Hello,

We build demonstration cells for technical colleges and visitor centres. For the next series we need a six-axis bench arm with a three-finger claw. It picks up balls and rounded props in front of an audience. We expect to take 60 a year.

The arm must carry 1 kg with the load's centre 850 mm from the shoulder pivot, held level. It should make half a turn about its base in 3 s with that load, and cover at least 260° in all. The props are 60 to 100 mm across, and the claw should close fully within 2.5 s. A show runs eight hours a day, 250 days a year, with a pick about every 30 s.

The benches exist already. Each has four holes on a 300 x 200 mm rectangle for M8 bolts put in from below, and 450 x 300 mm free for the base. Two people lift the arm into place, so it may weigh 30 kg at most. There is a 230 V socket, no compressed air, and the rating is 600 W. Rooms are dry, at 15 to 30 °C.

Every cell has a guard, with a stop button and a door switch on two channels. The arm's stop circuit must suit category 3 of ISO 13849-1. If power fails, the arm must stay where it is and keep hold of the prop. Staff must be able to free a trapped person after a stop without a computer.

Looks matter as much as function. We want a bold, stylised machine in bronze with dark accents, and no motors or cables in view along the arm.

We understand that you have a general machine shop with sheet-metal work, printing and assembly, and regular suppliers for castings, forgings, mouldings, extrusions, gears, electronics and surface finishing.

Kind regards

## Design

## One kilogram at full stretch

The worst case is the arm held level. I set 845 mm from shoulder axis to palm (206 + 247 + 208 + 184) and take the load 120 mm further out, at 965 mm. With my estimated link masses, the shoulder carries

(2.9 × 0.11 + 3.1 × 0.33 + 1.4 × 0.56 + 1.5 × 0.70 + 1.7 × 0.82 + 1.0 × 0.965) × 9.81 = 54 N m.

The same sum about the next axes gives 34, 16 and 6 N m. The inertia about the base is about 3.6 kg m², and the drive's own rotor adds about 0.23 kg × (21 mm)² × 100² = 1.0 kg m². Reaching 90°/s in 0.5 s takes 4.6 × 1.57 / 0.5 = 14 N m at the yaw. Reaching 60°/s adds 10 N m at the shoulder, which makes 64 N m.

## Hiding the drives

| Choice | Option | At the brief's limits | Verdict |
|---|---|---|---|
| Place of the drives | Motors in the base, belts up the arm | 34 N m on a 60 mm pulley pulls 1.1 kN, past several joints and in view | Rejected |
| | A drive across each joint | Fits between side plates 92 mm apart, with its ends in their recesses | Chosen |
| Gearing | Two-stage planetary | 5 arcmin of backlash moves the load 1.4 mm | Rejected |
| | Strain wave | Short and coaxial, with a hollow shaft for the encoder rod and, at the yaw, the cable | Chosen |
| Links | One plate | If the yaw's 130 N m peak reached the elbow, its 35.5 mm mean bearing circle would see an equivalent load of 2 × 130 / 0.0355 = 7.3 kN | Rejected |
| | Two plates, bearings 85 mm apart | The same moment gives 1.5 kN | Chosen |
| Claw | A motor for each finger | Three drives and three sets of leads in the hand | Rejected |
| | One screw and a three-armed spider | One drive, one lead, and a screw that should lock itself | Chosen |

## Two joint sizes for five axes

At 60 arms a year, two sizes give 120 large and 180 small drives, so most pieces are made in useful lots. Yaw and shoulder are large; both elbows and the wrist are small.

| Axis | Needs, N m | Rated / peak | Brake at the joint |
|---|---|---|---|
| Yaw | 14, to accelerate | 66 / 130 | 120 |
| Shoulder | 54 held, 64 moving | 66 / 130 | 120 |
| Lower elbow | 34 | 45 / 70 | 72 |
| Upper elbow | 16 | 45 / 70 | 72 |
| Wrist | 6 | 45 / 70 | 72 |
| Roll | 0.5, for 1 kg 50 mm off centre | 2 / 4.5 | in the bought drive |

The ratings stay within 0.75 × motor torque × ratio: 0.75 × 0.9 × 100 = 67.5 N m and 0.75 × 0.5 × 120 = 45 N m. The five main outputs turn in crossed roller bearings. At the pitch joints an idler bearing carries the second plate. The yaw has none, so it gets a pair of output bearings.

A 36 mm post ties the lower cheeks together, so that both share the yaw's torque. The first tube is carbon, 64 x 60. At the yaw's 130 N m peak its bending stress is 130,000 / 5,855 = 22 MPa. Carbon saves only some 80 g over aluminium; its dark weave is the main reason for it.

## A claw driven by one screw

The screw gives 900 N, or 300 N at each finger's crank. Late in the stroke that is 300 × 16.7 mm = 5.0 N m at the root. A crossed link curls the tip as the finger closes. I estimate 17 N at each rubber pad, so with friction of 0.5 the three pads give up to 25 N.

In that position the tip ends stand 107 + 16 + 111.5 × cos 125° = 59 mm from the centre, with 12° of closing left. The pads then lean inwards by 31°, more than the 27° at which friction of 0.5 still holds, so they push a ball back against the palm. On a flat palm the shut claw would reach only balls of about 115 mm or more. So the light's bezel rises, as a cone with three windows, to a rubber-padded seat 76 mm above the palm.

In the shut claw the pads lean by 57°, and their faces meet the centre line 136 mm above the palm. A 60 mm ball on the seat has its centre at 106 mm, where the shut pads leave room for a radius of only (136 − 106) × sin 57° = 25 mm. It is therefore clamped with 5 mm in hand, which also covers the play in the pins. A 100 mm ball is clamped with 8° of closing left, between 2 and 3 mm from the ends of the pads. They lean by 40° there, and press it onto the seat with 3 × 17 × sin 40° = 33 N, over three times the weight of 1 kg. The claw must still be tested in picking up balls of 60 to 100 mm, as the tips reach past them, and in holding them, also with the power off. As they close, the tip ends pass 185 mm above the palm, but a 60 mm ball on the seat reaches only 76 + 60 = 136 mm. On a flat top they would strike it. Either the props need stands, which the buyer must be asked about, or the arm must back off as the claw closes, a move still to be worked out. The full 17 mm stroke takes 17 / 8.5 = 2.0 s.

A bronze sleeve guides the spider in the roll spindle, so uneven finger loads don't bend the screw. One finger blocked alone puts 900 N × 92 mm = 83 N m on the joint between sleeve and spider. It tips the spider about the sleeve's far rim, and the screw under that finger takes 83,000 × 27 / (27² + 2 × 9.5²) = 2.5 kN. A countersunk M3 clamps with less than 2 kN, so I use three M5, with about 5 kN each. They go in from inside the sleeve, and have their threads in the steel spider.

## Pieces, materials and processes

| Pieces | Material | Process, and what it asks |
|---|---|---|
| Base housing | A356 | Sand casting: 4 mm walls, 1° draft, milled seats |
| Foot, plinth, turret, side plates, palm | 6061 | Milling: round pocket corners |
| Fingers and finger plates | 6061 | Milling: two halves, open for the cutter |
| Yaw housing, knuckles, sleeves, caps, motor cups, bezel | 6061 | Turning: related seats in one chucking where possible |
| Output flanges, roll spindle | 7075 | Turning |
| Finger tips | 7075 | Milling |
| Rotor shafts | 42CrMo4 | Turning, with ground bearing seats |
| Spider, tip links | 42CrMo4 | Laser cutting, then machined seats |
| Bearing nuts, finger pins, pin screws | C45 | Turning |
| Turret covers, lids, hatch, fan bracket | 5052 | Laser cutting; one bend in the bracket |
| Pivot rings, connector caps | acetal | Turning |
| Guide sleeve | phosphor bronze | Turning and grinding |
| Cable guards / tip and seat pads | PET / NBR | Laser cutting |

Milling the base housing from solid would start with a 35 kg block (388 × 255 × 131 mm), so a pattern makes sense even at this volume. A solid foot plate would weigh 4.4 kg; it is hollowed into a tray for the electrics.

I buy motors, reducers, bearings, brakes, encoders, the roll and claw drives, carbon tubes, power supply, contactors, safety relay, fan, connectors and fasteners.

## One bus from base to wrist

The bus cable rises through the hollow yaw shaft. At each pitch joint its cores run loose through the motor cup, in a slack loop past the axis, and into a covered pocket in the idler plate. They bend to about R10. A PET ring keeps them off the turning rim. The hand's lead ends at a slip ring, so the roll twists no wire.

## Stopping, and freeing a person

The two-channel relay drives two contactors in series. Either one cuts both the motor bus and the control rail, and the spring-applied brakes close. A selector and a hold-to-run button on the base's slope feed the control rail alone, and one chosen brake opens. Its link then sinks slowly, so someone must hold it up first. The last two positions free the roll and open the claw.

## Building and servicing it

1. Equip the foot plate, then build each drive into its housing.
2. Join yaw, plinth and turret, lower them into the base housing, and close the base. The remaining plugs are reached through a hatch.
3. Bond the first tube to its two sleeves in a jig, on both elbows.
4. Fit the idler cheek and the mast, couple the cables, then fit lid, post and drive cheek.
5. Build forearm and claw on the wrist, and fit the upper plates in the same way.

Nuts and screws hold the wave generators, brakes and encoder discs, so these come off again. The tube collars slide back to bare the flange screws.

## Check against the brief

| Target | Verdict |
|---|---|
| 1 kg at 850 mm | Met by calculation for the joints, with the load at 965 mm; the shoulder is tightest, 54 N m held against 66 rated, and 64 N m while accelerating against 130 peak |
| Half turn in 3 s | Met by calculation: 180 / 90 + 0.5 = 2.5 s |
| 260° about the base | Met: 300°, with hard stops 3° beyond each end |
| Props of 60 to 100 mm | Holding met by calculation: balls of 60 to 100 mm are clamped against the seat, the smallest with 5 mm in hand; picking up from a flat top is unsolved; picking up and holding to be tested |
| Claw shut in 2.5 s | Met by calculation: 2.0 s at full speed, plus short ramps |
| Eight-hour shows, 240,000 picks a year | Life of gears, bearings, claw screw and flexing cores to be worked out, then tested |
| Bench holes; 450 x 300 mm | Met: M8 threads on 300 x 200; foot 406 x 266 |
| 30 kg | Specified at 21 kg; with my link estimates, 10.6 kg together, and 13.5 kg for base and turret, the whole arm adds up to 24.1 kg. To be weighed |
| 230 V, 600 W | The 48 V side needs 518 W, or 561 W while the brakes pull in; at a usual 90% efficiency that is 576 or 623 W from the mains. Missed during pull-in: the controller must then hold the main drives below 399 W, not 420 W. Mains draw with losses to be measured |
| 15 to 30 °C | A fan cools the base, but not the joints above it: all motors' heat to be worked out, and temperatures to be tested |
| Category 3 stop | Two channels provided; assessment outstanding |
| Holds arm and prop without power | Arm: the five main brakes give at least twice the static torque; roll brake to be tested. Prop: clamped from 60 to 100 mm by calculation; screw's self-locking to be tested. It needs friction of 1.5 / (π × 5.25) = 0.09, and greased bronze gives about 0.1, so the claw drive may need a brake, which it lacks so far |
| Release without a computer | Circuit provided, for stops with the mains on; to be tested. For a power cut, a back-up supply must be added |
| Bronze and dark, nothing in view | Met along the arm; some wiring may show through the open slots in turret and base |

One trade-off I accept:

- Play in pins and forks lets an unloaded fingertip move by a few millimetres.

Still open:

- At the ends of their ranges the links can meet base or bench, so the controller must keep them apart. Its limits are still to be set, and the pitch joints need hard stops.
- The links can trap a hand, so the arm belongs behind the guard. Work with the guard open needs a risk assessment.

design.py (build123d, millimetres) builds the pieces and their assembly, and ends with product, the parts list, where each made piece names the folder of its shop programs. Its other words: bodies: what moves as one, the first standing still; joins: how the copies of a body hold; joints: a tree, each at 0 in the pose drawn; stops: copies that meet at the end of a range; loops: pins that close a linkage; couples: gears, screws, belts and cables; cables: drawn only; order: each copy with the way it comes from, and how far; show: about six seconds of the product at work; stands: false if it is held, hung or bolted down; mounted: what a wall, door or bench holds; along: threaded on before the wire is fixed; yearly: how many are made in a year; spec: the ratings, loads, sizes and flows of such a product; drives: what moves each axis; tools: tool points with their payload; unit: two parts of one bought reducer or screw. Part 1 of 5:

FILE: design.py
"""Six-axis bench arm with a three-finger claw."""

from dataclasses import dataclass, replace
from functools import cache
from math import acos, asin, atan2, copysign, cos, degrees, hypot, radians, sin, sqrt, tan

from build123d import *


# ---- Skeleton: lengths from axis to axis, and each link's angle above the horizontal
YAW_X = 60
SHOULDER_X, SHOULDER_Z = 54, 244
LOWER_L, LOWER_A = 206, 140
MAST_L, MAST_A = 247, 70.5
UPPER_L, UPPER_A = 208, 10.5
WRIST_L, WRIST_A = 184, -45.5
FORK = 46  # from the middle of the arm to the inner face of each cheek

# ---- Fits, on the diameter
SLIP, PILOT, SPIGOT, BOND, TUBE_BOND = 0.03, 0.06, 0.08, 0.05, 0.4
CLOSE = 0.02  # pilots that centre a gear, a bearing or an encoder, and the seats that outer rings slide into: fine-bored H6 on g5
TIGHT, DOWEL_FIT = 0.01, 0.02  # bearing seats k5 and M7; dowel holes take an undersize reamer
EDGE_BREAK = 0.3  # milled on the cut edges that a hand meets; sheet and small pieces are tumbled
LEAD_IN, NIP = 0.5, 0.15  # a cap meets its bearing ring this much before its seat: more than the ring's width may fall short
DOWEL_D = 3
DOWEL_SLOT = 0.6  # of two round dowels, the second stands in a slot so much longer than wide

# ---- Foot and housing
FOOT_L, FOOT_W, FOOT_T, FOOT_R, FOOT_EDGE = 406, 266, 15, 4, 1
TRAY_L, TRAY_W, TRAY_R, TRAY_FLOOR, TRAY_BOSS_R = 378, 245, 10.5, 4, 10
TRAY_WELLS, WELL_FLOOR = [((-60, -45), 144, 78), ((91, -16), 118, 64), ((8, 64), 82, 90), ((-174, 0), 24, 170), ((138, 57), 30, 60)], 2.5  # they lighten the floor between its screws: place, long, wide
BENCH_HOLES = [(x, y) for x in (-150, 150) for y in (-100, 100)]  # bench face, 4 x M8 on 300 x 200
BASE_L, BASE_W, BASE_TOP, BASE_EDGE = 388, 255, 146, 3
BASE_DRAFT = 1
SLOPE_X, SLOPE_A = -89, 45
BASE_WALL, BASE_ROOF, BASE_INSIDE_R = 4, 6, 4
COLUMN_R = 7.5
COLUMNS = [(x, y) for x in (-165, -105, -5, 135) for y in (-120, 120)]
FOOT_DOWELS, FOOT_DOWEL = [COLUMNS[0], COLUMNS[-1]], (10, 6)  # hollow, round two of the screws: across, long
YAW_BOSS_D, YAW_BOSS_T, YAW_SPOT_D = 134, 16, 118
VENT_X, VENT_Z, VENT_L, VENT_H, VENT_PITCH, VENTS = -53, 83, 46, 6.5, 13, 7
BAND_Z, BAND_H, BAND_SLOT, BAND_PITCH, BAND_SLOTS = 62, 22, 7, 12, 19
BAND_LEAN, BAND_DEPTH, BAND_W = 20, 9, 245
SLOT_R = 1.6  # corners of all slots
CHEVRON_Y, CHEVRON_Z, CHEVRON_PITCH, CHEVRON_SIZE, CHEVRON_W, CHEVRON_DEPTH = 98, 125, 11, 4.5, 2, 0.8
LAMP_X, LAMP_Z, LAMP_D, LAMP_HOLE = 166, 120, 16, 12.5
CONNECTOR_Y, CONNECTOR_DOWN, DUST_CAP_D, DUST_CAP_L, DUST_CAP_GROOVE = 59, 35, 37, 45, 18
BARREL, BARREL_THREAD, DUST_CAP_BORE = (22, 24), (1, 10), (27, 40)  # a connector's barrel: across, high; its thread: pitch, length; the cap's bore
PANEL_THREAD, PANEL_FLAT, PANEL_PLAY = 20, 8.8, 0.2  # M20 x 1 with a flat, so far from its axis; the holes' play a side
SWITCH_DOWN, SWITCH_PITCH = 95, 46  # mains switch, release button and axis selector in a row
BASE_DIMPLE_D, BASE_DIMPLE_IN, BASE_DIMPLE_PITCH = 2, 7, 8
HATCH_X, HATCH_Z, HATCH_L, HATCH_H, HATCH_R, HATCH_LAP, HATCH_T = 65, 78, 104, 72, 8, (6, 10), 2  # in the far wall
HATCH_SCREWS = [(x, y) for x in (-45, 45) for y in (-41, 41)]

# ---- On the foot, all
SUPPLY_AT, SUPPLY_SIZE = (-60, -45), (174, 85, 42)
SUPPLY_HOLES = [(x, y) for x in (-82, 82) for y in (-32, 32)]
CONTROLLER_AT, CONTROLLER_SIZE = (8, 56), (110, 70)
CONTROLLER_HOLES = [(x, y) for x in (-50, 50) for y in (-30, 30)]
FEED_PLUG_H, FEED_CRIMP = 17.6, 4  # Molex Micro-Fit, mated: the only one of its series; its cores are crimped so far inside it
CONTROLLER_SOCKETS = {"supply": (39, 23), "feed": (-5, 25), "return": (-17, 27), "channel A": (-36, 30), "channel B": (-38, 19.5), "release": (-49, 19), "selector": (-49, 2.5),
                      "data": (-49, -17), "resistor": (-32, -28), "fan": (-12, -28), "lamp": (2, -28), "relay": (18, -28), "arm": (46, -15), "yaw": (46, 3)}
YAW_BOARD_AT, YAW_WINDOW_A = (98, 66), 60
CONTACTORS_AT, CONTACTOR_SIZE, CONTACTOR_HOLES = [(-135, 52), (-88, 52)], (45, 58, 57), [(-17.5, -25), (17.5, 25)]
RELAY_AT, RELAY_SIZE, RELAY_HOLES = (165, 25), (22.5, 98, 114), [(0, -54), (0, 54)]
RESISTOR_AT, RESISTOR_HOLES = (105, -70), [(-20, -10.5), (20, 10.5)]
EARTH_AT, HOUSING_EARTH_AT = (-112, -100), (YAW_X - 53, 0)
TRAY_CLIP_AT, TRAY_PAD = (-45, 6), (-120, -6, -91)  # the pad under fan and earth lug: from, to, its inner edge
FAN_SIZE, FAN_T, FAN_HOLES, FAN_BORE = 80, 15, 71.5, 76  # 80 mm fan frame
BRACKET_Y, BRACKET_T, BRACKET_R, BRACKET_W, BRACKET_H, BRACKET_FOOT = -92, 2, 2, 86, 111, 21
BRACKET_HOLES = [(x, -14) for x in (-28, 28)]

# ---- Plinth and turret, about the yaw axis
PLINTH_L, PLINTH_W, PLINTH_TOP, PLINTH_EDGE, PLINTH_R = 194, 120, 174, 2, 3
PLINTH_GAP = 1.5  # running gap over the housing
PLINTH_WALL, PLINTH_ROOF, PLINTH_BOSS_D, PLINTH_BOSS_H, PLINTH_BORE, PLINTH_POCKET_R = 4, 10, 68, 3, 20, 8.5
YAW_RANGE, YAW_OVERRUN, YAW_STOP_R, YAW_LUG_W, YAW_STOP_ROOM = 150, 3, 50.5, 10, (8, 1)
YAW_BODY_D, YAW_FLANGE_D, YAW_FLANGE_T, YAW_PCD = 94, 116, 8, 105
YAW_WAIST_D, YAW_WAIST = 78, (-30, -14)  # round the stator
TURRET_L, TURRET_W, TURRET_EAVES, TURRET_RIDGE, TURRET_EDGE = 163, 82, 111, 155, 1.5
TURRET_WALL, TURRET_FLOOR, TURRET_WEB, TURRET_POCKET_R, TURRET_BOSS_D = 4, 10, (1, 6), 6.5, 96
TURRET_SCREWS = [(x, y) for x in (-68, 68) for y in (-28, 28)]
TURRET_DOWELS = [(-68, 12), (68, 12)]
TURRET_CHANNEL, TURRET_CHANNEL_W, TURRET_CHANNEL_DEPTH, TURRET_CLIP_AT = (50, -27), 14, 12, 33
TURRET_BOARD_AT = (52, 35.5)
COVER_T = 2
COVER_SCREWS, TONGUE_SCREWS = [(72.5, 103), (0, 145.5), (-72.5, 9)], [(-72.5, 103), (-72.5, 46)]
TONGUE_SEAM, TONGUE_HORN, TONGUE_STEP = 0.3, 14, -45  # each side is in two, to come out from under the cheeks
TURRET_BAND_Z, TURRET_BAND_SLOT, TURRET_BAND_PITCH, TURRET_BAND_SLOTS = 35, 6, 10.5, 6
READY_LAMPS, READY_Z, READY_D, READY_HOLE = (-28, -15.5), 101, 8, 6

# ---- Cheeks and upper plates
CHEEK_T, CHEEK_HUB_R, CHEEK_HUB_AT, CHEEK_END, CHEEK_END_W, CHEEK_CORNER, CHEEK_EDGE = 22, 57.5, 8, 250, 92, 13, 3
PLATE_T, PLATE_EDGE = 14, 3
PLATE_LOBES, PLATE_WAIST_R = ((9, 47), (215, 38.5)), 345  # each lobe's place and radius
DIMPLE_D, PLATE_DIMPLES, CHEEK_DIMPLES = 1.2, (5.5, 84), (7, 100)  # how far in from the edge, how many
SKIN, RIM, LEDGE, LID_T, POCKET_R, CABLE_SLOT = 3, 4.5, 2.5, 1.5, 6.5, 9
BELL_R, GUARD_T, GUARD_GAP, GUARD_LEDGE = 10, 0.5, 0.5, 1.5  # the slot's mouth, and the ring that keeps the cable off cup and bearing
SPACER_D, SPACER_STUD, SPACER_THREAD = 12, 8, 18
POST_D, POST_BORE, POST_PILOT, POST_SCREW, POST_GRIP = 36, 30, 4.5, (8, 120), 11
CHEEK_POST, CHEEK_LID_SCREWS = (126, -28.5), [(72, -42), (72, 42), (156, -39)]
PLATE_SPACER, PLATE_LID_SCREWS = (104, -14), [(58, -24), (152, -18)]
CHEEK_CABLE, PLATE_CABLE, COUPLER_SIZE = (62, 92, 158), (50, 78, 156), (30, 12, 8)  # clip, coupler and clip along each idler plate
PIVOTS = {"Shoulder": (61, 7, 42, 7), "Elbow": (52, 6.5, 35, 6.5), "Upper": (47, 5.5, 30, 5.5), "Wrist": (42, 5, 26, 5)}  # ring and cap: across, high
COLLAR_W, COLLAR_H = 3, 2  # the step of each ring round its cap
CAP_THREAD, CAP_PITCH, CAP_LEAD = 12, 1, 0.6

# ---- Knuckles and tubes, along the tube from the pitch axis
@dataclass(frozen=True)
class Knuckle:
    d: float
    back: float
    mouth: float
    socket: float
    pcd: float  # of the sleeve's screws
    tube: float
    wall: float  # of the tube
    lip: float  # radius at the mouth


ELBOW = Knuckle(d=86, back=40, mouth=57, socket=76, pcd=70, tube=64, wall=2, lip=7)
CROWN = replace(ELBOW, mouth=64)
WRIST = Knuckle(d=80, back=41, mouth=46, socket=72, pcd=66, tube=60, wall=1, lip=3)
KNUCKLE_EDGE = 7
SOCKET_FLOOR, SLEEVE_FLANGE_T, SLEEVE_LAP, SLEEVE_BORE = 33, 6, 42, 54
SLEEVE_SCREWS_A, SLEEVE_DOWEL_A, KEY_AT, KEY_L = 40, 20, 2.5, 6  # the key stands so far into the tube's end
MOUTH_STEP, MOUTH_T, MOUTH_PLAY = 0.5, 3, 0.3  # the seat of a tube's collar: how wide and deep; the collar's play on the tube
WRIST_NECK_D, WRIST_NECK_H = 68, 4
WINDOW_W, WINDOW_Z, WINDOW_R, WINDOW_FLOOR = 26, (-30.5, -9), 4.5, 20

# ---- Joint board and its sockets
BOARD_D, BOARD_CHORD, BOARD_T, BOARD_HOLES, BOARD_LIFT, KNUCKLE_LIFT = 50, 19, 1.6, [(-19, 0), (19, 0)], 4.5, 3  # the leads come up past the chord
POWER_PLUG_H, CONTROL_PLUG_H, SIGNAL_PLUG_H = 15.6, 9.8, 7  # Molex Nano-Fit, JST XH and JST SH, mated
SOCKETS = {"line": (6.5, 13), "motor": (-12, -11), "encoder": (13.5, -9.5), "lamp": (17, 8.5), "onward": (0, -18)}
POWER_CORE, SIGNAL_CORE, TIE_W, TIE_T = 1.3, 1.1, 2.5, 0.8  # AWG 20 and AWG 22 in thin FEP, and the tie that holds them on a brake


# ---- The two sizes of joint. z runs along the axis from the middle of the arm, toward the driven cheek.
@dataclass(frozen=True)
class Drive:
    name: str
    ratio: int
    face: float  # of the output flange
    cap_top: float
    body_d: float
    seal: tuple  # bore, outside, width, as for all bearings
    cross: tuple
    bearing: tuple
    rim: tuple  # the front rotor bearing's flange: across, thick
    idler: tuple
    link_holes: tuple  # circle, count
    dowels: tuple  # their circles in the link and in the flexspline
    nut: tuple  # thickness, pitch
    flex: tuple  # outside, length to the circular spline
    boss: tuple  # outside, bore, thickness
    flex_holes: tuple  # circle, count, thread, screw length
    spline: tuple  # outside, width
    spline_holes: tuple
    web: float
    shaft: tuple  # ends, bore
    rod: tuple  # outside, ends, bore
    motor: tuple  # stator, rotor, rotor's bore
    cup: tuple  # outside, bore, floor, length of the cable way
    cup_holes: tuple  # circle, thread, tapped depth
    brake: tuple  # outside, screw circle
    rows: int = 1  # of output bearings
    spline_grip: float = 7.5  # how far the spline screws reach into the housing

    cross_top = property(lambda g: g.cap_top - g.seal[2] - 2.5)
    cross_low = property(lambda g: g.cross_top - g.rows * g.cross[2])
    cap_low = property(lambda g: g.cross_top - 2)
    flex_top = property(lambda g: g.cross_low - g.nut[0])
    spigot_low = property(lambda g: g.flex_top - g.boss[2] + 0.5)
    spline_top = property(lambda g: g.flex_top - g.flex[1])
    spline_low = property(lambda g: g.spline_top - g.spline[1])
    spline_seat = property(lambda g: g.spline_low - g.spline_grip + g.spline_holes[3])
    spline_tap = property(lambda g: g.spline_grip + 1.1)
    hub_top = property(lambda g: g.spline_top + OLDHAM_L)
    web_low = property(lambda g: g.spline_low - g.web)
    web_top = property(lambda g: g.web_low + g.bearing[2] + 1)
    stator_top = property(lambda g: g.web_low - 0.5)
    cup_top = property(lambda g: g.stator_top - STATOR_L - 0.5)
    cup_floor = property(lambda g: g.cup_top - g.cup[2])
    cup_lip = property(lambda g: g.cup_floor + 1)
    rear_bearing = property(lambda g: g.cup_lip + WAVE_GAP)
    brake_low = property(lambda g: g.cup_floor - BRAKE_L)
    disc_low = property(lambda g: g.brake_low - 0.5 - DISC_T)
    shaft_low = property(lambda g: g.disc_low - SHAFT_NUT_T - 0.3)
    encoder_low = property(lambda g: g.brake_low - ENCODER_L)


SMALL = Drive("Small", ratio=120, face=51, cap_top=45.5, body_d=62, seal=(35, 42, 4), cross=(30, 41, 5), bearing=(12, 18, 4), rim=(19.5, 0.8), idler=(50, 62, 6),
              link_holes=(26, 6), dowels=(29, 21), nut=(3.5, 0.75), flex=(43.5, 20), boss=(27, 10, 3), flex_holes=(19, 6, 5, 10), spline=(60, 6.5),
              spline_holes=(54, 12, 3, 45), web=6.5, shaft=(10, 5), rod=(4, 3, 0), motor=(50, 30, 20), cup=(62, 47, 3, 13), cup_holes=(55.3, 2.5, 6.2),
              brake=(37, 31))  # strain wave size 17
LARGE = Drive("Large", ratio=100, face=58, cap_top=54, body_d=88, seal=(55, 63, 5), cross=(50, 66, 8), bearing=(17, 26, 5), rim=(28, 1), idler=(65, 80, 7),
              link_holes=(42, 8), dowels=(42, 32), nut=(4.5, 1), flex=(63, 24), boss=(40, 20, 4), flex_holes=(30, 8, 6, 16), spline=(85, 10),
              spline_holes=(75, 12, 4, 55), web=7, shaft=(15, 11), rod=(10, 9.5, 8), motor=(70, 42, 30), cup=(74, 61, 4, 11), cup_holes=(84, 4, 7.2),
              brake=(50, 43))  # strain wave size 25
# The yaw has no idler bearing, so a matched pair of output bearings shares its overturning moment: 2.5 kN each in a brake stop at full reach, against a C0 of 6.2 kN or more.
PAIRED = replace(LARGE, name="Yaw", rows=2, face=LARGE.face + LARGE.cross[2], cap_top=LARGE.cap_top + LARGE.cross[2], spline_holes=(*LARGE.spline_holes[:3], 65), spline_grip=9.5)
STATOR_L, WINDING_L, ROTOR_L, BRAKE_L, ENCODER_L, DISC_T, FLAT = 22, 4, 16, 15, 6.3, 1.5, 0.6
CUP_FLANGE_D, CUP_FLANGE_T, CUP_GRIP, CUP_COUNTERBORE, NOTCH_W = 94, 4, 14.5, 5, 20
ROD_SEAT, ROD_BUSH_L, WAVE_GAP, WAVE_T, WAVE_FREE = 12, 4, 0.7, 0.15, 1.5
NUT_RELIEF, NUT_SLOT = (-0.8, 0.7), (3, 1.2)  # the relief's ends from the bearing's face; the key slots' width and depth
LINK_DOWEL, GEAR_DOWEL, DOWEL_SEAT = 10, 8, 5.5  # their lengths, and how deep they stand in the flange
DIAMOND_LAND, DIAMOND_A = 0.8, 30  # what is left of the round on either side of their heads, and the slant of the flanks
OLDHAM_L, SHAFT_NUT_T, SHAFT_PITCH = 6, 2, 0.75  # a wave generator's floating hub, and the nut at either end of a rotor shaft
DISC_PILOT, DISC_BOSS, DISC_TAP, DISC_HUB_L, SET_SCREW_L = 1.2, 1.1, 5.4, 4.5, 4  # the output discs: the small on a central M2, the large on a hub with a set screw

# ---- Roll joint, along the second tube from the wrist axis
ROLL_BEARING, ROLL_FRONT = (45, 55, 6), 145  # 6709
BULKHEAD, BULKHEAD_T, WRIST_BORE = 61, 4, 53
MODULE_D, MODULE_L, MODULE_HUB, MODULE_GAP, MODULE_PILOT, MODULE_BORE = 48, 45, 29, 3, 12, 8  # the roll drive
SLIP_RING_L, SLIP_RING_STUB, CLAW_PLUG = 14, 4, (8, 8, 4.5)  # the plug with its socket: long, wide, high
BAY_X, BAY_W, BAY_DEPTH, BAY_WINDOW = -9, 13, 11, (-14.25, 11.5, 10)  # the roll drive's bay for that plug, and the window over it: place, long, wide
MODULE_PCD, TIE_PCD, TIE_L, TIE_SHORT, ROLL_STOP_R = 22, 37, 40, 0.6, 21
ACTUATOR_D, ACTUATOR_L, ACTUATOR_PCD = 36, 36, 26
SPINDLE_BORE, SPINDLE_WALL, MOTOR_RECESS, SPINDLE_FLANGE, SPINDLE_PCD, SPINDLE_HOLE = 41, 4, 1, 56, 49, 14
LIGHT_WIRE, WIRE_HOLE = (-15.5, 0), 3

# ---- Palm, from its front face; the first finger lies along x
PALM_T, PALM_R, PALM_TIP_W, PALM_TIP_L, PALM_FLANK, PALM_CORNER, PALM_EDGE = 29, 122, 28, 21, 50.5, 3, 6
PALM_COVER_T, PALM_COVER_R, PALM_BLEND = 4, 111, 1
PALM_WALL, PALM_FRONT, PALM_BORE, PALM_SLOT, PALM_SLOT_FROM = 2.5, 3, 40, 16.5, 89
PALM_SCREW, ANCHOR_SCREW = (56, 23), 104
BEZEL_D, BEZEL_H, LENS_D = 60, 9, 45
LIGHT_D, BEZEL_PCD = 47, 53.5
SEAT_H, SEAT_D, SEAT_FOOT, SEAT_WALL, SEAT_PAD = 76, 30, 52, 3, (26, 3)  # the ball's seat over the light: height over the palm, top, foot, wall; its pad: across, thick
SEAT_WINDOW = ((12, 34), (64, 20))  # height and width at either end of each window in its cone
LIGHT_KEY_R, LIGHT_KEY_W, LIGHT_KEY_PLAY, LIGHT_KEY_DEPTH = 26, 3, 0.5, 2  # an ear on the light board, in a notch of the bezel
SCREW_D, SCREW_PITCH, NUT_D, NUT_FLANGE = 6, 1.5, 10, 14  # Tr6 x 1.5
SPIDER_T, SPIDER_W, SPIDER_HUB, SPIDER_R, FORK_DEPTH, FORK_W = 9, 7.8, 27, 94.5, 7.5, 3.03
SPIDER_ROOT_W, SPIDER_TAPER = 16, 72
GUIDE_L, GUIDE_BORE, GUIDE_FLOOR, GUIDE_PCD = 39.5, 37, 4, 23.5

# ---- Fingers: x outward and y forward from the root pin
ROOT_R, ROOT_Z = 107, -16
KNUCKLE_AT = (16, 96.5)
FINGER_OUTLINE = [(12.5, 0), (12.5, 18), (28.5, 84), (28.5, 108), (3.5, 108), (3.5, 82), (-16.4, 0)]
FINGER_SIDE, FINGER_GAP, FINGER_HUB, FINGER_EDGE = 4, 8.2, 12.5, 0.6
FINGER_WALLS = [[(10, 16), (14, 16), (30, 84), (30, 99), (27.6, 99), (27, 95), (27, 90), (24, 80)],
                [(-16, 8), (-11, 8), (4.9, 79), (4.9, 89), (2, 89), (2, 82)]]
TIP_L, TIP_A, TIP_ROOT, TIP_END, TIP_T, TIP_END_T, TIP_FULL = 111.5, 125, 10.5, 4.6, 8, 4.6, 18
PAD_L, PAD_T, PAD_R = 30, 2, 1.6  # rubber, flush in each tip's inner flank
FINGER_DIMPLE_D, FINGER_DIMPLE_IN, FINGER_DIMPLE_PITCH = 1, 3, 4.5
PIN_D, PIN_HEAD_D, PIN_HEAD_H, BUSH_D, BUSH_L = 5, 12.5, 4, 7, 4
CRANK_R, CRANK_EYE, SHUT_A = 17.5, 4, 12
LINK_T, LINK_W, LINK_EYE, LINK_STEP, LINK_PIN, TIP_EAR = 3, 4.5, 3, 3.2, 3, 4.5
ANCHOR_PIN, TIP_PIN, LINK_BENDS = (9, -3), (2, 8), [(6.6, 10), (8.5, 80)]
ANCHOR_FROM, ANCHOR_TOP, ANCHOR_STEP = -7, 4, (3.5, -6.6)

# ---- Screws: pitch, clearance hole, and the head of ISO 4762 (across, key)
PITCH = {2: 0.4, 2.5: 0.45, 3: 0.5, 4: 0.7, 5: 0.8, 6: 1, 8: 1.25}
CLEAR = {2: 2.4, 2.5: 2.9, 3: 3.4, 4: 4.5, 5: 5.5, 6: 6.6, 8: 9}
HEAD = {2.5: (4.5, 2), 3: (5.5, 2.5), 4: (7, 3), 5: (8.5, 4), 6: (10, 5), 8: (13, 6)}
COUNTERBORE = {3: 6, 4: 7.5, 5: 9.5, 6: 11, 8: 14}
SUNK = 2.24  # ISO 10642 head, in diameters


def polar(r, angle, at=(0, 0)):
    return at[0] + r * cos(radians(angle)), at[1] + r * sin(radians(angle))


def circle_of(d, count, first=0):
    return [polar(d / 2, first + 360 * k / count) for k in range(count)]


def turned_by(point, angle, at=(0, 0)):
    return polar(hypot(*point), degrees(atan2(point[1], point[0])) + angle, at)


J2 = (SHOULDER_X, SHOULDER_Z)
J3 = polar(LOWER_L, LOWER_A, J2)
J4 = polar(MAST_L, MAST_A, J3)
J5 = polar(UPPER_L, UPPER_A, J4)
TURRET_AXIS = (SHOULDER_X - YAW_X, SHOULDER_Z - PLINTH_TOP)
WINDOW_A = degrees(atan2(TURRET_BOARD_AT[1] - TURRET_AXIS[1], TURRET_BOARD_AT[0] - TURRET_AXIS[0]))
YAW_Z = PLINTH_TOP - PLINTH_ROOF - PAIRED.face
HOUSING_END = -TURRET_W / 2
PALM_BACK = -PALM_T - PALM_COVER_T
SPINDLE_END = WRIST_L + PALM_BACK + 1
STROKE = PALM_T - PALM_FRONT - SPIDER_T
CRANK_PIN = polar(CRANK_R, 180 + degrees(asin(STROKE / 2 / CRANK_R)) - SHUT_A)
SPIDER_Z = ROOT_Z + CRANK_PIN[1]
FINGER_T = 2 * FINGER_SIDE + FINGER_GAP
LINK_END = turned_by(TIP_PIN, TIP_A, KNUCKLE_AT)


# ======== Shared features ========

def half_section(profile):
    """Half of a turned piece, from corners (diameter, z). A third number breaks that corner: a chamfer, or a radius if negative."""
    with BuildSketch(Plane.XZ) as section:
        Polygon(*[(p[0] / 2, p[1]) for p in profile], align=None)
        for d, z, edge in (p for p in profile if len(p) == 3):
            corner = section.vertices().sort_by_distance((d / 2, z, 0))[0]
            chamfer(corner, edge) if edge > 0 else fillet(corner, -edge)
    return section.sketch


def turned(profile):
    with BuildPart() as piece:
        revolve(half_section(profile), Axis.Z)
    return piece.part


def ring(outside, bore, low, top):
    return turned([(bore, low), (outside, low), (outside, top), (bore, top)])


def core_d(d):
    return round((d - PITCH[d]) * 20 + 0.01) / 20


def drill_depth(d, depth):
    return depth + 1.6 * PITCH[d]


def point(d):
    """Height of a carbide drill's point."""
    return d / 2 * tan(radians(20))


def cut(profile):
    add(turned(profile), mode=Mode.SUBTRACT)


def sink(steps, face):
    """A stepped bore from the face at that z, in steps (diameter, z of its floor, chamfer at its mouth)."""
    profile, z = [(0, face)], face
    for d, floor, edge in steps:
        profile += [(d + 2 * edge, z), (d, z + copysign(edge, floor - z)), (d, floor)] if edge else [(d, z), (d, floor)]
        z = floor
    cut([*profile, (0, z)])


def drill(d, depth):
    """Holes go down from the current places, and clear 1 above them."""
    cut([(0, 1), (d, 1), (d, -depth), (0, -depth)])


def tap(d, depth):
    end = drill_depth(d, depth)
    cut([(0, 0), (d, 0), (d, -depth), (core_d(d), -depth), (core_d(d), -end), (0, -end - point(core_d(d)))])


def ream(d, depth):
    """A blind reamed hole, with the drill's end beyond it."""
    cut([(0, 0), (d, 0), (d, -depth), (d - 0.2, -depth), (d - 0.2, -depth - 0.6), (0, -depth - 0.6 - point(d - 0.2))])


def dimple(d):
    cut([(0, 1), (d + 2, 1), (0, -d / 2)])


def stitched(corners, pitch):
    """Places along straight runs, one at each corner and evenly between."""
    places = [corners[0]]
    for (x0, y0), (x1, y1) in zip(corners, corners[1:]):
        count = round(hypot(x1 - x0, y1 - y0) / pitch)
        places += [(x0 + (x1 - x0) * k / count, y0 + (y1 - y0) * k / count) for k in range(1, count + 1)]
    return places


def counterbore(d, seat, depth):
    cut([(0, 1), (COUNTERBORE[d], 1), (COUNTERBORE[d], -seat), (CLEAR[d], -seat), (CLEAR[d], -depth), (0, -depth)])


def countersink(d, depth):
    cut([(0, 1), (SUNK * d + 2, 1), (CLEAR[d], -(SUNK * d - CLEAR[d]) / 2), (CLEAR[d], -depth), (0, -depth)])


def level(z, points, down=False):
    """Places on the face at z; down, if that face looks down."""
    return Locations(*[Location((x, y, z), (180 if down else 0, 0, 0)) for x, y in points])


def rounded(length, width, radius):
    with BuildSketch() as outline:
        RectangleRounded(length, width, radius)
    return outline.sketch


def round_corners(radius):
    """Gives the pocket being sketched the round corners that a cutter leaves."""
    offset(amount=-radius, mode=Mode.REPLACE)
    offset(amount=radius, mode=Mode.REPLACE)


def strip(a, b, width, mode=Mode.ADD):
    """A slot with round ends between two points."""
    with Locations(((a[0] + b[0]) / 2, (a[1] + b[1]) / 2)):
        SlotCenterToCenter(hypot(b[0] - a[0], b[1] - a[1]), width, rotation=degrees(atan2(b[1] - a[1], b[0] - a[0])), mode=mode)


def dowel_slot(pair, width):
    """At the second of two dowels, and in line with the first, so that their distance is free."""
    (x0, y0), (x, y) = pair
    with BuildSketch() as slot, Locations((x, y)):
        SlotCenterToCenter(DOWEL_SLOT, width, rotation=degrees(atan2(y - y0, x - x0)))
    return slot.sketch


@cache
def band(slot, pitch, count):
    """A row of slanted slots."""
    with BuildSketch() as one:
        Polygon(*[(x * slot / 2 - y * BAND_LEAN / 2, y * BAND_H / 2) for x, y in ((-1, -1), (1, -1), (1, 1), (-1, 1))], align=None)
        fillet(one.vertices(), SLOT_R)
    with BuildSketch() as row:
        with GridLocations(pitch, 0, count, 1):
            add(one.sketch)
    return row.sketch


@cache
def band_ends(slot, pitch, count, width):
    """The slot at either end of a band, cut short by the edge of its face."""
    with BuildSketch() as ends:
        with GridLocations(pitch * (count + 1), 0, 2, 1):
            add(band(slot, pitch, 1))
        Rectangle(width, 2 * BAND_H, mode=Mode.INTERSECT)
        fillet(ends.vertices().filter_by(lambda v: abs(v.X) > width / 2 - 0.01), SLOT_R)
    return ends.sketch


# ======== Joints ========

def spline_holes(g):
    return circle_of(*g.spline_holes[:2], 180 / g.spline_holes[1])


def link_holes(g):
    return circle_of(*g.link_holes, 180 / g.link_holes[1])


def flex_holes(g):
    return circle_of(*g.flex_holes[:2])


def brake_holes(g):
    return circle_of(g.brake[1], 3, 60)


def cup_holes(g):
    return circle_of(g.cup_holes[0], 4, 45)


def link_dowels(g):
    return circle_of(g.dowels[0], 2)


def gear_dowel_angle(g):
    return 180 / g.flex_holes[1]


def gear_dowels(g):
    return circle_of(g.dowels[1], 2, gear_dowel_angle(g))


LINK_TAP, FLEX_TAP, BOARD_TAP = 9.5, {5: 8.3, 6: 13.6}, 6.5


def joint_bore(g, top, low):
    """Steps of a housing's bore, from the front: gear sleeve, circular spline, web, rotor bearing and its flange, stator, motor cup.
    The bearing's seat runs right through the web, so that it is bored from the front, in one holding with the spline's."""
    shoulder = g.cup_top + (0.3 if g is LARGE else 0)
    clear, seat, spot, stop, iron = g.flex[0] + 2.5, g.bearing[1] + CLOSE, g.rim[0] + 2.5, g.web_low + g.rim[1], g.stator_top - WINDING_L
    return [(g.body_d, top), (g.body_d, g.spline_top - 0.5), (g.spline[0], g.spline_top - 0.5, 0.3), (g.spline[0], g.spline_low),
            (clear, g.spline_low), (clear, g.web_top), (seat, g.web_top), (seat, stop, 0.2),
            (spot, stop), (spot, g.web_low), (g.motor[0] - 2, g.web_low), (g.motor[0] - 2, iron),
            (g.motor[0], iron), (g.motor[0], shoulder, 0.3), (g.cup[0], shoulder), (g.cup[0], low)]


@cache
def joint_room(g, reach):
    """All that is cut from a housing for its drive."""
    with BuildPart() as room:
        revolve(half_section([(0, reach), *joint_bore(g, reach, -reach), (0, -reach)]), Axis.Z)
        d, end = g.spline_holes[2], drill_depth(g.spline_holes[2], g.spline_tap)
        with level(g.spline_low, spline_holes(g)):
            add(turned([(0, 0), (d, 0), (d, -g.spline_tap), (core_d(d), -g.spline_tap), (core_d(d), -end), (0, -end - point(core_d(d)))]))
    return room.part


def bearing_cap_profile(g):
    seal_low, lip = g.cap_top - g.seal[2], g.cross[1] - 3
    return [(g.seal[1], g.cap_top, 0.3), (g.body_d - 0.1, g.cap_top, 0.3), (g.body_d - 0.1, g.cap_low + NIP, 0.3), (g.cross[1] + 0.04, g.cap_low + NIP, 0.3),
            (g.cross[1] + 0.04, g.cross_top), (lip, g.cross_top), (lip, seal_low), (g.seal[1], seal_low)]


@cache
def make_bearing_cap(g):
    """Clamps the outer ring of the output bearing and holds the seal: the dark ring beside the driven cheek."""
    with BuildPart() as cap:
        revolve(half_section(bearing_cap_profile(g)), Axis.Z)
        with level(g.cap_top, spline_holes(g)):
            counterbore(g.spline_holes[2], g.cap_top - g.spline_seat, g.cap_top - g.cap_low)
    return cap.part


def gear_sleeve_profile(g):
    seat, lip, clear = g.cross[1] - TIGHT, g.cross[1] - 3, g.flex[0] + 3
    return [(seat, g.cap_low, 0.3), (g.body_d - CLOSE, g.cap_low, 0.3), (g.body_d - CLOSE, g.spline_top, LEAD_IN), (clear, g.spline_top, LEAD_IN),
            (clear, g.cross_low - 2), (lip, g.cross_low - 2), (lip, g.cross_low), (seat, g.cross_low)]


@cache
def make_gear_sleeve(g):
    with BuildPart() as sleeve:
        revolve(half_section(gear_sleeve_profile(g)), Axis.Z)
        with level(g.cap_low, spline_holes(g)):
            drill(CLEAR[g.spline_holes[2]], g.cap_low - g.spline_top)
    return sleeve.part


def nut_neck(g):
    return g.cross[0] - 1.6 * g.nut[1]


def output_flange_profile(g):
    seat, shoulder, spigot, (low, top) = g.cross[0] + TIGHT, g.cross[0] + 3, g.boss[1] - CLOSE, (g.cross_low + z for z in NUT_RELIEF)
    return [(g.rod[1], g.face), (g.seal[0] - SLIP, g.face, LEAD_IN), (g.seal[0] - SLIP, g.cross_top + 0.8, LEAD_IN), (shoulder, g.cross_top + 0.8),
            (shoulder, g.cross_top), (seat, g.cross_top), (seat, top), (nut_neck(g), top), (nut_neck(g), low), (g.cross[0], low), (g.cross[0], g.flex_top, LEAD_IN),
            (spigot, g.flex_top), (spigot, g.spigot_low, 0.3), (g.rod[1], g.spigot_low)]


@cache
def make_output_flange(g):
    """Its spigot centres the flexspline. Two diamond pins on either face clock link and flexspline, and share the torque with the screws."""
    with BuildPart() as flange:
        revolve(half_section(output_flange_profile(g)), Axis.Z)
        with level(g.face, link_holes(g)):
            tap(5, LINK_TAP)
        with level(g.flex_top, flex_holes(g), down=True):
            tap(g.flex_holes[2], FLEX_TAP[g.flex_holes[2]])
        with Locations(*level(g.face, link_dowels(g)).locations, *level(g.flex_top, gear_dowels(g), down=True).locations):
            ream(DOWEL_D - DOWEL_FIT, DOWEL_SEAT + 0.3)
    return flange.part


def bearing_nut_profile(g, bore):
    face, outside = g.cross[0] + 3, g.cross[1] - 4.5
    return [(bore, g.cross_low), (face, g.cross_low), (face, g.cross_low - 0.4), (outside, g.cross_low - 0.4, 0.3), (outside, g.flex_top, 0.3), (bore, g.flex_top)]


@cache
def make_bearing_nut(g):
    """Draws the inner ring of the output bearing against the flange's shoulder, whatever the ring's width."""
    width, depth = NUT_SLOT
    with BuildPart() as nut:
        revolve(half_section(bearing_nut_profile(g, g.cross[0])), Axis.Z)
        with Locations((0, 0, g.flex_top)), PolarLocations(0, 2, angular_range=180):
            Box(g.cross[1], width, 2 * depth, mode=Mode.SUBTRACT)
    return nut.part


def shaft_ends(g):
    """The lengths that carry a flat: under the wave generator and its nut, and under brake hub, encoder disc and their nut."""
    return (g.web_top + 0.5, g.hub_top + SHAFT_NUT_T + 0.5), (g.shaft_low, g.cup_floor - 0.5)


def shaft_threads(g):
    """Each from the shaft's end to a pitch beyond its nut."""
    return (shaft_ends(g)[0][1], g.hub_top - SHAFT_PITCH), (g.shaft_low, g.disc_low + SHAFT_PITCH)


def rotor_shaft_profile(g, grind=0.0):
    (front, top), (low, rear) = shaft_ends(g)
    stud, seat, shoulder, core = g.shaft[0] - CLOSE, g.bearing[0] + TIGHT + grind, g.bearing[0] + 2, g.motor[2] - BOND
    end, magnets, rear_seat = stud + grind, g.stator_top - (STATOR_L - ROTOR_L) / 2, g.rear_bearing + g.bearing[2]
    front_step, rear_step = ([(stud, z + copysign(SHAFT_PITCH, tip - z)), (end, z)] * (grind > 0) for tip, z in shaft_threads(g))
    return [(g.shaft[1], top), (stud, top, LEAD_IN), *front_step, (end, front), (seat, front, 0.3), (seat, g.web_low), (shoulder, g.web_low), (shoulder, magnets + 2),
            (core + 3, magnets + 2, 0.3), (core + 3, magnets), (core, magnets), (core, magnets - ROTOR_L, LEAD_IN), (shoulder, magnets - ROTOR_L),
            (shoulder, rear_seat), (seat, rear_seat), (seat, rear, 0.3), (end, rear), *rear_step[::-1], (stud, low, 0.3),
            (g.rod[0] + 2, low, 0.2), (g.rod[0] + 2, low + ROD_BUSH_L), (g.shaft[1], low + ROD_BUSH_L)]


@cache
def make_rotor_shaft(g):
    """A nut at either end clamps what sits on its flats, so that wave generator, brake and encoder disc come off for service."""
    with BuildPart() as shaft:
        revolve(half_section(rotor_shaft_profile(g)), Axis.Z)
        for low, top in shaft_ends(g):
            with Locations((g.shaft[0] / 2 - FLAT, 0, low)):
                Box(FLAT, g.shaft[0], top - low, align=(Align.MIN, Align.CENTER, Align.MIN), mode=Mode.SUBTRACT)
    return shaft.part


def motor_cup_profile(g):
    outside, hub, lip, end = g.cup[0] - PILOT, g.bearing[1] + 5, g.bearing[1] - 2, -FORK - g.idler[2]
    seat, bore, rim, stop = g.rear_bearing + g.bearing[2], g.bearing[1] + CLOSE, g.idler[0] - CLOSE, g.idler[0] + 5
    flange = [(outside, HOUSING_END), (CUP_FLANGE_D - 0.4, HOUSING_END, 0.3), (CUP_FLANGE_D - 0.4, HOUSING_END - CUP_FLANGE_T, 0.3), (stop, HOUSING_END - CUP_FLANGE_T)]
    return [(bore, seat, 0.3), (hub, seat, 0.3), (hub, g.cup_top), (outside, g.cup_top, LEAD_IN), *(flange if g is LARGE else [(outside, 0.5 - FORK, 0.3), (stop, 0.5 - FORK)]),
            (stop, -FORK), (rim, -FORK), (rim, end, 0.3), (g.cup[1], end, 0.3), (g.cup[1], g.cup_floor), (lip, g.cup_floor), (lip, g.cup_lip), (bore, g.cup_lip)]


@cache
def cup_notch(g):
    with BuildSketch() as notch:
        with Locations((g.brake[0] / 2 + 0.5, 0)):
            RectangleRounded(30, NOTCH_W, 3.5, align=(Align.MIN, Align.CENTER))
    return notch.sketch


@cache
def make_motor_cup(g):
    """End shield of the motor and seat of the brake, on a pilot and four screws. The idler bearing slides on its rim, and comes away with its cheek."""
    with BuildPart() as cup:
        revolve(half_section(motor_cup_profile(g)), Axis.Z)
        extrude(Plane.XY.offset(g.cup_top) * cup_notch(g), -g.cup[3], mode=Mode.SUBTRACT)  # cable way
        with level(g.cup_top, brake_holes(g)):
            drill(2.5, g.cup[2])  # M2.5
        if g is LARGE:
            with level(HOUSING_END - CUP_FLANGE_T, cup_holes(g), down=True):
                countersink(4, CUP_FLANGE_T)
        else:
            with level(-FORK, cup_holes(g), down=True):  # under the idler bearing
                drill(CUP_COUNTERBORE, FORK + g.cup_top - CUP_GRIP)
                drill(CLEAR[2.5], FORK + g.cup_top)
    return cup.part


def rod_end(g):
    return g.encoder_low - DISC_HUB_L if g is LARGE else g.encoder_low + DISC_T - DISC_PILOT


def encoder_rod_profile(g):
    (outside, ends, bore), disc, top, low = g.rod, g.encoder_low + DISC_T, g.spigot_low + ROD_SEAT, rod_end(g)
    seat = [(outside, disc), (ends - CLOSE, disc), (ends - CLOSE, low, 0.2)] if g is LARGE else [(outside, low, 0.2)]
    return [(bore, top), (ends - CLOSE, top, 0.2), (ends - CLOSE, g.spigot_low), (outside, g.spigot_low), *seat, (bore, low)]


@cache
def make_encoder_rod(g):
    """Brings the output angle back to the encoder, and runs in a bush beside the disc. With that disc unscrewed, it draws out at the front with the gear.
    In the large joints it is a tube that guards the cable."""
    with BuildPart() as rod:
        revolve(half_section(encoder_rod_profile(g)), Axis.Z)
        if g is SMALL:
            with level(rod_end(g), [(0, 0)], down=True):
                tap(2, DISC_TAP)
    return rod.part


@cache
def guard_outline(g):
    with BuildSketch() as outline:
        Circle(g.idler[1] / 2 - 2.2)
        Circle(g.cup[1] / 2 - 0.5, mode=Mode.SUBTRACT)
    return outline.sketch


@cache
def make_cable_guard(g):
    """Stuck on a ledge in the idler plate, it keeps the cable off the cup's rim and the bearing, which turn over it."""
    with BuildPart() as guard:
        extrude(guard_outline(g), GUARD_T, dir=(0, 0, 1))
    return guard.part


# ---- Bought parts of a joint, all

@cache
def make_inner_ring(size):
    return turned([((size[0] + size[1]) / 2 - 0.2, 0), (size[0], 0, 0.2), (size[0], size[2], 0.2), ((size[0] + size[1]) / 2 - 0.2, size[2])])


@cache
def make_outer_ring(size):
    return turned([((size[0] + size[1]) / 2 + 0.2, 0), (size[1], 0, 0.2), (size[1], size[2], 0.2), ((size[0] + size[1]) / 2 + 0.2, size[2])])


@cache
def make_flanged_ring(g):
    (bore, outside, width), (rim, thick) = g.bearing, g.rim
    race = (bore + outside) / 2 + 0.2
    return turned([(race, 0), (rim, 0), (rim, thick), (outside, thick), (outside, width, 0.2), (race, width)])


@cache
def make_seal(g):
    bore, outside, low = g.seal[0], g.seal[1], g.cap_top - g.seal[2]
    return turned([(bore + 1.5, g.cap_top), (outside, g.cap_top), (outside, low), (outside - 2, low), (outside - 2, g.cap_top - 1.2), (bore + 3, g.cap_top - 1.2),
                   (bore + 2, low + 0.5), (bore, low + 0.5), (bore, low + 1.5)])


@cache
def make_circular_spline(g):
    with BuildPart() as spline:
        add(ring(g.spline[0] - CLOSE, g.flex[0] + 0.2, g.spline_low, g.spline_top))
        with level(g.spline_top, spline_holes(g)):
            drill(CLEAR[g.spline_holes[2]], g.spline[1])
    return spline.part


@cache
def make_flexspline(g):
    (outside, _), (boss, bore, thick), top = g.flex, g.boss, g.flex_top
    with BuildPart() as flexspline:
        revolve(half_section([(bore, top), (boss, top), (boss, top - 1.5), (outside, top - 1.5, -1), (outside, g.spline_low), (outside - 1.2, g.spline_low),
                              (outside - 1.2, top - 2.1), (boss + 1, top - 2.1), (boss + 1, top - thick), (bore, top - thick)]), Axis.Z)
        with level(top, flex_holes(g)):
            drill(CLEAR[g.flex_holes[2]], thick)
        with level(top, gear_dowels(g)):
            drill(DOWEL_D, thick)
    return flexspline.part


def flatted_bore(g, low, top):
    """Cuts the bore of a hub that sits on the rotor shaft's flat."""
    with BuildSketch() as bore:
        Circle(g.shaft[0] / 2)
        with Locations((g.shaft[0] / 2 - FLAT + 0.01, 0)):
            Rectangle(FLAT, g.shaft[0], align=(Align.MIN, Align.CENTER), mode=Mode.SUBTRACT)
    extrude(Plane.XY.offset(low) * bore.sketch, top - low, mode=Mode.SUBTRACT)


@cache
def make_wave_generator(g):
    """Its hub drives the cam through an Oldham coupling, so the cam centres itself in the flexspline."""
    low, top, hub = shaft_ends(g)[0][0], g.hub_top, g.shaft[0] + 11
    with BuildPart() as generator:
        revolve(half_section([(0, top), (hub, top, 0.5), (hub, g.spline_top), (g.flex[0] - 1.4, g.spline_top, 0.5), (g.flex[0] - 1.4, g.spline_low + 0.5),
                              (g.bearing[1], g.spline_low + 0.5), (g.bearing[1], low), (0, low)]), Axis.Z)
        flatted_bore(g, low, top)
    return generator.part


@cache
def make_stator(g):
    outside, bore, top, low = g.motor[0] - BOND, g.motor[1] + 1, g.stator_top, g.stator_top - STATOR_L
    return turned([(bore, top - WINDING_L), (bore + 2, top), (outside - 3, top, -1), (outside - 3, top - WINDING_L), (outside, top - WINDING_L),
                   (outside, low + WINDING_L), (outside - 3, low + WINDING_L), (outside - 3, low, -1), (bore + 2, low), (bore, low + WINDING_L)])


@cache
def make_rotor(g):
    top = g.stator_top - (STATOR_L - ROTOR_L) / 2
    return ring(g.motor[1], g.motor[2], top - ROTOR_L, top)


@cache
def make_brake(g):
    top, hub, disc = g.cup_floor, g.shaft[0] + 6, g.brake[1] - 4.5
    with BuildPart() as brake:
        revolve(half_section([(hub, top), (g.brake[0], top), (g.brake[0], g.brake_low), (hub, g.brake_low), (hub, top - 3.4), (disc, top - 3.4), (disc, top - 1.6), (hub, top - 1.6)]), Axis.Z)
        with level(top, brake_holes(g)):
            drill(CLEAR[2.5], BRAKE_L)
    return brake.part


@cache
def make_brake_disc(g):
    top, hub, disc = g.cup_floor, g.shaft[0] + 5.6, g.brake[1] - 5
    with BuildPart() as brake_disc:
        revolve(half_section([(0, top - 0.5), (hub, top - 0.5), (hub, top - 1.75), (disc, top - 1.75), (disc, top - 3.25), (hub, top - 3.25), (hub, g.brake_low - 0.5), (0, g.brake_low - 0.5)]), Axis.Z)
        flatted_bore(g, g.brake_low - 0.5, top)
    return brake_disc.part


def encoder_disc_d(g):
    return g.shaft[0] + 13

@cache
def make_encoder_head(g):
    """Its flat leaves the cable room to bend, and its bore clears the shaft's nut."""
    top, low, room, bore = g.brake_low, g.brake_low - 4, encoder_disc_d(g) + 1.5, g.shaft[0] + 7
    with BuildPart() as head:
        revolve(half_section([(room, top), (g.brake[0], top), (g.brake[0], low), (bore, low), (bore, top - 2.5), (room, top - 2.5)]), Axis.Z)
        with Locations((g.brake[0] / 2, 0, top)):
            Box(8, g.brake[0], 2 * ENCODER_L, mode=Mode.SUBTRACT)
        with level(low, brake_holes(g), down=True):
            drill(5, 2)
            drill(CLEAR[2.5], top - low)
    return head.part


@cache
def make_motor_disc(g):
    with BuildPart() as disc:
        add(ring(encoder_disc_d(g), 0, g.disc_low, g.disc_low + DISC_T))
        flatted_bore(g, g.disc_low, g.brake_low)
    return disc.part


DISC_HUB_D, SET_SCREW_Z = LARGE.rod[1] - CLOSE + 2 * SET_SCREW_L, LARGE.encoder_low - DISC_HUB_L / 2
SET_SCREW_PLANE = Plane((-DISC_HUB_D / 2, 0, SET_SCREW_Z), z_dir=(-1, 0, 0))


@cache
def make_output_disc(g):
    d, low, top, end = encoder_disc_d(g), g.encoder_low, g.encoder_low + DISC_T, rod_end(g)
    with BuildPart() as disc:
        if g is LARGE:
            revolve(half_section([(g.rod[1], top), (d, top), (d, low, -0.5), (DISC_HUB_D, low), (DISC_HUB_D, end, -0.5), (g.rod[1], end)]), Axis.Z)
            with Locations(SET_SCREW_PLANE):
                drill(3, SET_SCREW_L + 1)
        else:
            pilot = g.rod[0] + CLOSE
            revolve(half_section([(0, end), (pilot, end), (pilot, top), (d, top), (d, low, -0.5), (d / 2, low), (d / 3, low - DISC_BOSS), (0, low - DISC_BOSS)]), Axis.Z)
            with level(low - DISC_BOSS, [(0, 0)], down=True):
                countersink(2, DISC_T + DISC_BOSS)
    return disc.part


@cache
def make_shaft_nut(g):
    with BuildPart() as nut:
        with BuildSketch():
            RegularPolygon(g.shaft[0] / 2 + 1.5, 6, major_radius=False)
            Circle(g.shaft[0] / 2, mode=Mode.SUBTRACT)
        extrude(amount=SHAFT_NUT_T)
    return nut.part


def cores_r(g):
    """Where the bus cable's cores lie along the brake, in two layers."""
    return g.brake[0] / 2 + POWER_CORE + 0.1


def tie_low(g):
    return g.brake_low + 4


@cache
def make_cable_tie(g):
    """Round the brake and the cores: the fixed end of the cable's loop."""
    r, x, y = g.brake[0] / 2, cores_r(g) + POWER_CORE + 0.1, 2 * POWER_CORE + 0.2
    touch = degrees(atan2(y, x) + acos(r / hypot(x, y)))
    with BuildSketch() as held:
        with BuildLine():
            Polyline(polar(r, -touch), (x, -y), (x, y), polar(r, touch))
            ThreePointArc(polar(r, touch), (-r, 0), polar(r, -touch))
        make_face()
    with BuildPart() as tie:
        with BuildSketch(Plane.XY.offset(tie_low(g))):
            add(held.sketch)
            offset(amount=TIE_T)
            add(held.sketch, mode=Mode.SUBTRACT)
        extrude(amount=TIE_W)
    return tie.part


@cache
def make_rod_bush(g):
    return ring(g.rod[0] + 2 + SLIP, g.rod[0] + 0.04, g.shaft_low, g.shaft_low + ROD_BUSH_L)


@cache
def make_wave_washer(g):
    """Squeezed to about half of its free height, it preloads both rotor bearings."""
    outside, crest = g.bearing[1] - 0.3, WAVE_GAP - WAVE_T
    wave = [(x * outside / 12, crest * (1 - cos(radians(45 * x))) / 2) for x in range(-7, 8)]
    with BuildPart() as washer:
        with BuildSketch(Plane.XZ):
            with BuildLine():
                under, over = Spline(*wave), Spline(*[(x, z + WAVE_T) for x, z in wave])
                Line(under @ 0, over @ 0)
                Line(under @ 1, over @ 1)
            make_face()
        extrude(amount=outside, both=True)
        add(ring(outside, g.bearing[1] - 2.6, -1, 2), mode=Mode.INTERSECT)
    return washer.part


def board(outline, holes):
    with BuildPart() as plate:
        extrude(outline, BOARD_T)
        with level(BOARD_T, holes):
            drill(3.2, BOARD_T)
    return plate.part


@cache
def joint_board_outline(play=0.0):
    with BuildSketch() as outline:
        Circle(BOARD_D / 2 + play)
        with Locations((0, BOARD_CHORD + play)):
            Rectangle(2 * BOARD_D, BOARD_D, align=(Align.CENTER, Align.MIN), mode=Mode.SUBTRACT)
    return outline.sketch


@cache
def make_joint_board():
    return board(joint_board_outline(), BOARD_HOLES)


# ======== Base ========

def shifted(at, points):
    return [(at[0] + x, at[1] + y) for x, y in points]


TRAY_SCREWS = [*shifted(SUPPLY_AT, SUPPLY_HOLES), *shifted(RESISTOR_AT, RESISTOR_HOLES), *shifted(RELAY_AT, RELAY_HOLES), *[p for at in CONTACTORS_AT for p in shifted(at, CONTACTOR_HOLES)]]
TRAY_M3 = [*TRAY_SCREWS, *shifted(CONTROLLER_AT, CONTROLLER_HOLES), *[turned_by(p, YAW_WINDOW_A + 90, YAW_BOARD_AT) for p in BOARD_HOLES]]
FOOT_M4 = [EARTH_AT, *shifted((VENT_X, BRACKET_Y), BRACKET_HOLES)]
YAW_HOLES = circle_of(YAW_PCD, 6, 30)
YAW_SEAT = [(YAW_FLANGE_D + 1, -YAW_FLANGE_T, 0), (YAW_BODY_D, -YAW_BOSS_T, LEAD_IN)]
FOOT_SEAT, COLUMN_TAP = 7, 14
SLOPE = Plane((SLOPE_X, 0, BASE_TOP), x_dir=(-cos(radians(SLOPE_A)), 0, -sin(radians(SLOPE_A))), z_dir=(-sin(radians(SLOPE_A)), 0, cos(radians(SLOPE_A))))
PANEL_PLACES = [(CONNECTOR_DOWN, CONNECTOR_Y), (CONNECTOR_DOWN, -CONNECTOR_Y), *[(SWITCH_DOWN, k * SWITCH_PITCH) for k in range(3)]]


def lean(z):
    """How far the housing's walls have drawn in at that height."""
    return (z - FOOT_T) * tan(radians(BASE_DRAFT))


def on_wall(side, x, z):
    """A place on the housing's near (-1) or far (1) wall, looking out."""
    return Plane((x, side * (BASE_W / 2 - lean(z)), z), x_dir=(1, 0, 0), z_dir=(0, side * cos(radians(BASE_DRAFT)), sin(radians(BASE_DRAFT))))


LAMP_PLANE, HATCH_PLANE = on_wall(-1, LAMP_X, LAMP_Z), on_wall(1, HATCH_X, HATCH_Z)


@cache
def tray():
    start, end, edge = TRAY_PAD
    with BuildSketch() as pocket:
        Rectangle(TRAY_L, TRAY_W)
        for x, y in COLUMNS + BENCH_HOLES:
            strip((x, y), (x, 2 * y), 2 * TRAY_BOSS_R, Mode.SUBTRACT)
        with Locations((start, edge)):
            RectangleRounded(end - start, TRAY_W, 3, align=(Align.MIN, Align.MAX), mode=Mode.SUBTRACT)
        round_corners(TRAY_R)
    return pocket.sketch


@cache
def tray_wells():
    with BuildSketch() as wells:
        for place, length, width in TRAY_WELLS:
            with Locations(place):
                RectangleRounded(length, width, TRAY_R)
    return wells.sketch


@cache
def make_foot_plate():
    with BuildPart() as foot:
        extrude(rounded(FOOT_L, FOOT_W, FOOT_R), FOOT_T)
        chamfer(foot.edges().group_by(Axis.Z)[-1], FOOT_EDGE)
        extrude(Plane.XY.offset(TRAY_FLOOR) * tray(), FOOT_T, dir=(0, 0, 1), mode=Mode.SUBTRACT)
        extrude(Plane.XY.offset(WELL_FLOOR) * tray_wells(), FOOT_T, dir=(0, 0, 1), mode=Mode.SUBTRACT)
        with level(FOOT_T, FOOT_DOWELS[:1]):
            drill(FOOT_DOWEL[0], FOOT_DOWEL[1] / 2)
        extrude(Plane.XY.offset(FOOT_T) * dowel_slot(FOOT_DOWELS, FOOT_DOWEL[0]), -FOOT_DOWEL[1] / 2, mode=Mode.SUBTRACT)
        with level(0, COLUMNS, down=True):
            counterbore(6, FOOT_SEAT, FOOT_T)
        for d, places in ((8, BENCH_HOLES), (4, FOOT_M4), (3, TRAY_M3)):  # tapped through
            with level(FOOT_T, places):
                drill(d, FOOT_T)
    return foot.part


@cache
def base_room():
    with BuildPart() as room:
        with BuildSketch(Plane.XY.offset(FOOT_T)) as plan:
            Rectangle(BASE_L - 2 * BASE_WALL, BASE_W - 2 * BASE_WALL)
            with Locations(COLUMNS):
                Circle(COLUMN_R, mode=Mode.SUBTRACT)
            fillet(plan.vertices(), 2 * BASE_INSIDE_R)
        extrude(amount=BASE_TOP - BASE_ROOF - FOOT_T)
        draft(room.faces().filter_by(lambda f: abs(f.normal_at().Z) < 0.5), Plane.XY.offset(FOOT_T), BASE_DRAFT)
        split(bisect_by=SLOPE.offset(-BASE_WALL), keep=Keep.BOTTOM)
        fillet([e for face in room.faces() if face.normal_at().Z > 0.5 for e in face.edges()], BASE_INSIDE_R - 1)
        with Locations((YAW_X, 0, BASE_TOP)):
            cut([(0, 0), (YAW_BOSS_D + 20, 0), (YAW_BOSS_D + 20, -BASE_ROOF), (YAW_BOSS_D - 8, -YAW_BOSS_T - 2), (0, -YAW_BOSS_T - 2)])
    return room.part


@cache
def base_body(low):
    """The outside of the housing, with its rim at the height low."""
    grown = -lean(low)
    with BuildPart() as casting:
        with BuildSketch(Plane.XY.offset(low)):
            Rectangle(BASE_L + 2 * grown, BASE_W + 2 * grown)
        extrude(amount=BASE_TOP - low, taper=BASE_DRAFT)
        split(bisect_by=SLOPE, keep=Keep.BOTTOM)
        fillet([e for e in casting.edges() if e.center().Z > low + 1], BASE_EDGE)
    return casting.part


@cache
def vent_slots():
    with BuildSketch() as slots:
        with GridLocations(0, VENT_PITCH, 1, VENTS):
            RectangleRounded(VENT_L, VENT_H, SLOT_R)
    return slots.sketch


def chevrons():
    """Each as the three points of its stroke, across and up the front."""
    return [[(side * (y - CHEVRON_SIZE / 2), CHEVRON_Z + CHEVRON_SIZE), (side * (y + CHEVRON_SIZE / 2), CHEVRON_Z), (side * (y - CHEVRON_SIZE / 2), CHEVRON_Z - CHEVRON_SIZE)]
            for side in (-1, 1) for y in (CHEVRON_Y - CHEVRON_PITCH, CHEVRON_Y, CHEVRON_Y + CHEVRON_PITCH)]


def base_dimples():
    """All round a side wall: up its rear and its slope, along its top, down its front and back along its foot."""
    x, top, low = BASE_L / 2 - BASE_DIMPLE_IN, BASE_TOP - BASE_DIMPLE_IN, FOOT_T + BASE_DIMPLE_IN
    brow = SLOPE_X + BASE_DIMPLE_IN * tan(radians(SLOPE_A / 2))
    return stitched([(-x, low), (-x, top - (brow + x) * tan(radians(SLOPE_A))), (brow, top), (x - lean(top), top), (x, low), (-x, low)], BASE_DIMPLE_PITCH)[:-1]


BAND_ENDS = (BAND_SLOT, BAND_PITCH, BAND_SLOTS, BAND_W)
CHEVRON_FLOOR = BASE_L / 2 - lean(CHEVRON_Z) - CHEVRON_DEPTH


@cache
def stop_room():
    """In the yaw's seat, under the tip of the stop screw."""
    with BuildSketch() as notch:
        strip((YAW_X - YAW_STOP_R, 0), (YAW_X - YAW_STOP_R + YAW_STOP_ROOM[0], 0), YAW_STOP_ROOM[0])
    return notch.sketch


@cache
def panel_holes():
    """Each has a flat, so that no connector or switch can turn in it."""
    with BuildSketch() as hole:
        Circle(PANEL_THREAD / 2 + PANEL_PLAY)
        with Locations((PANEL_FLAT + PANEL_PLAY, 0)):
            Rectangle(PANEL_THREAD, 2 * PANEL_THREAD, align=(Align.MIN, Align.CENTER), mode=Mode.SUBTRACT)
        fillet(hole.vertices().filter_by(lambda v: v.X > 0), 2.1)
    with BuildSketch() as holes:
        with Locations(PANEL_PLACES):
            add(hole.sketch)
    return holes.sketch
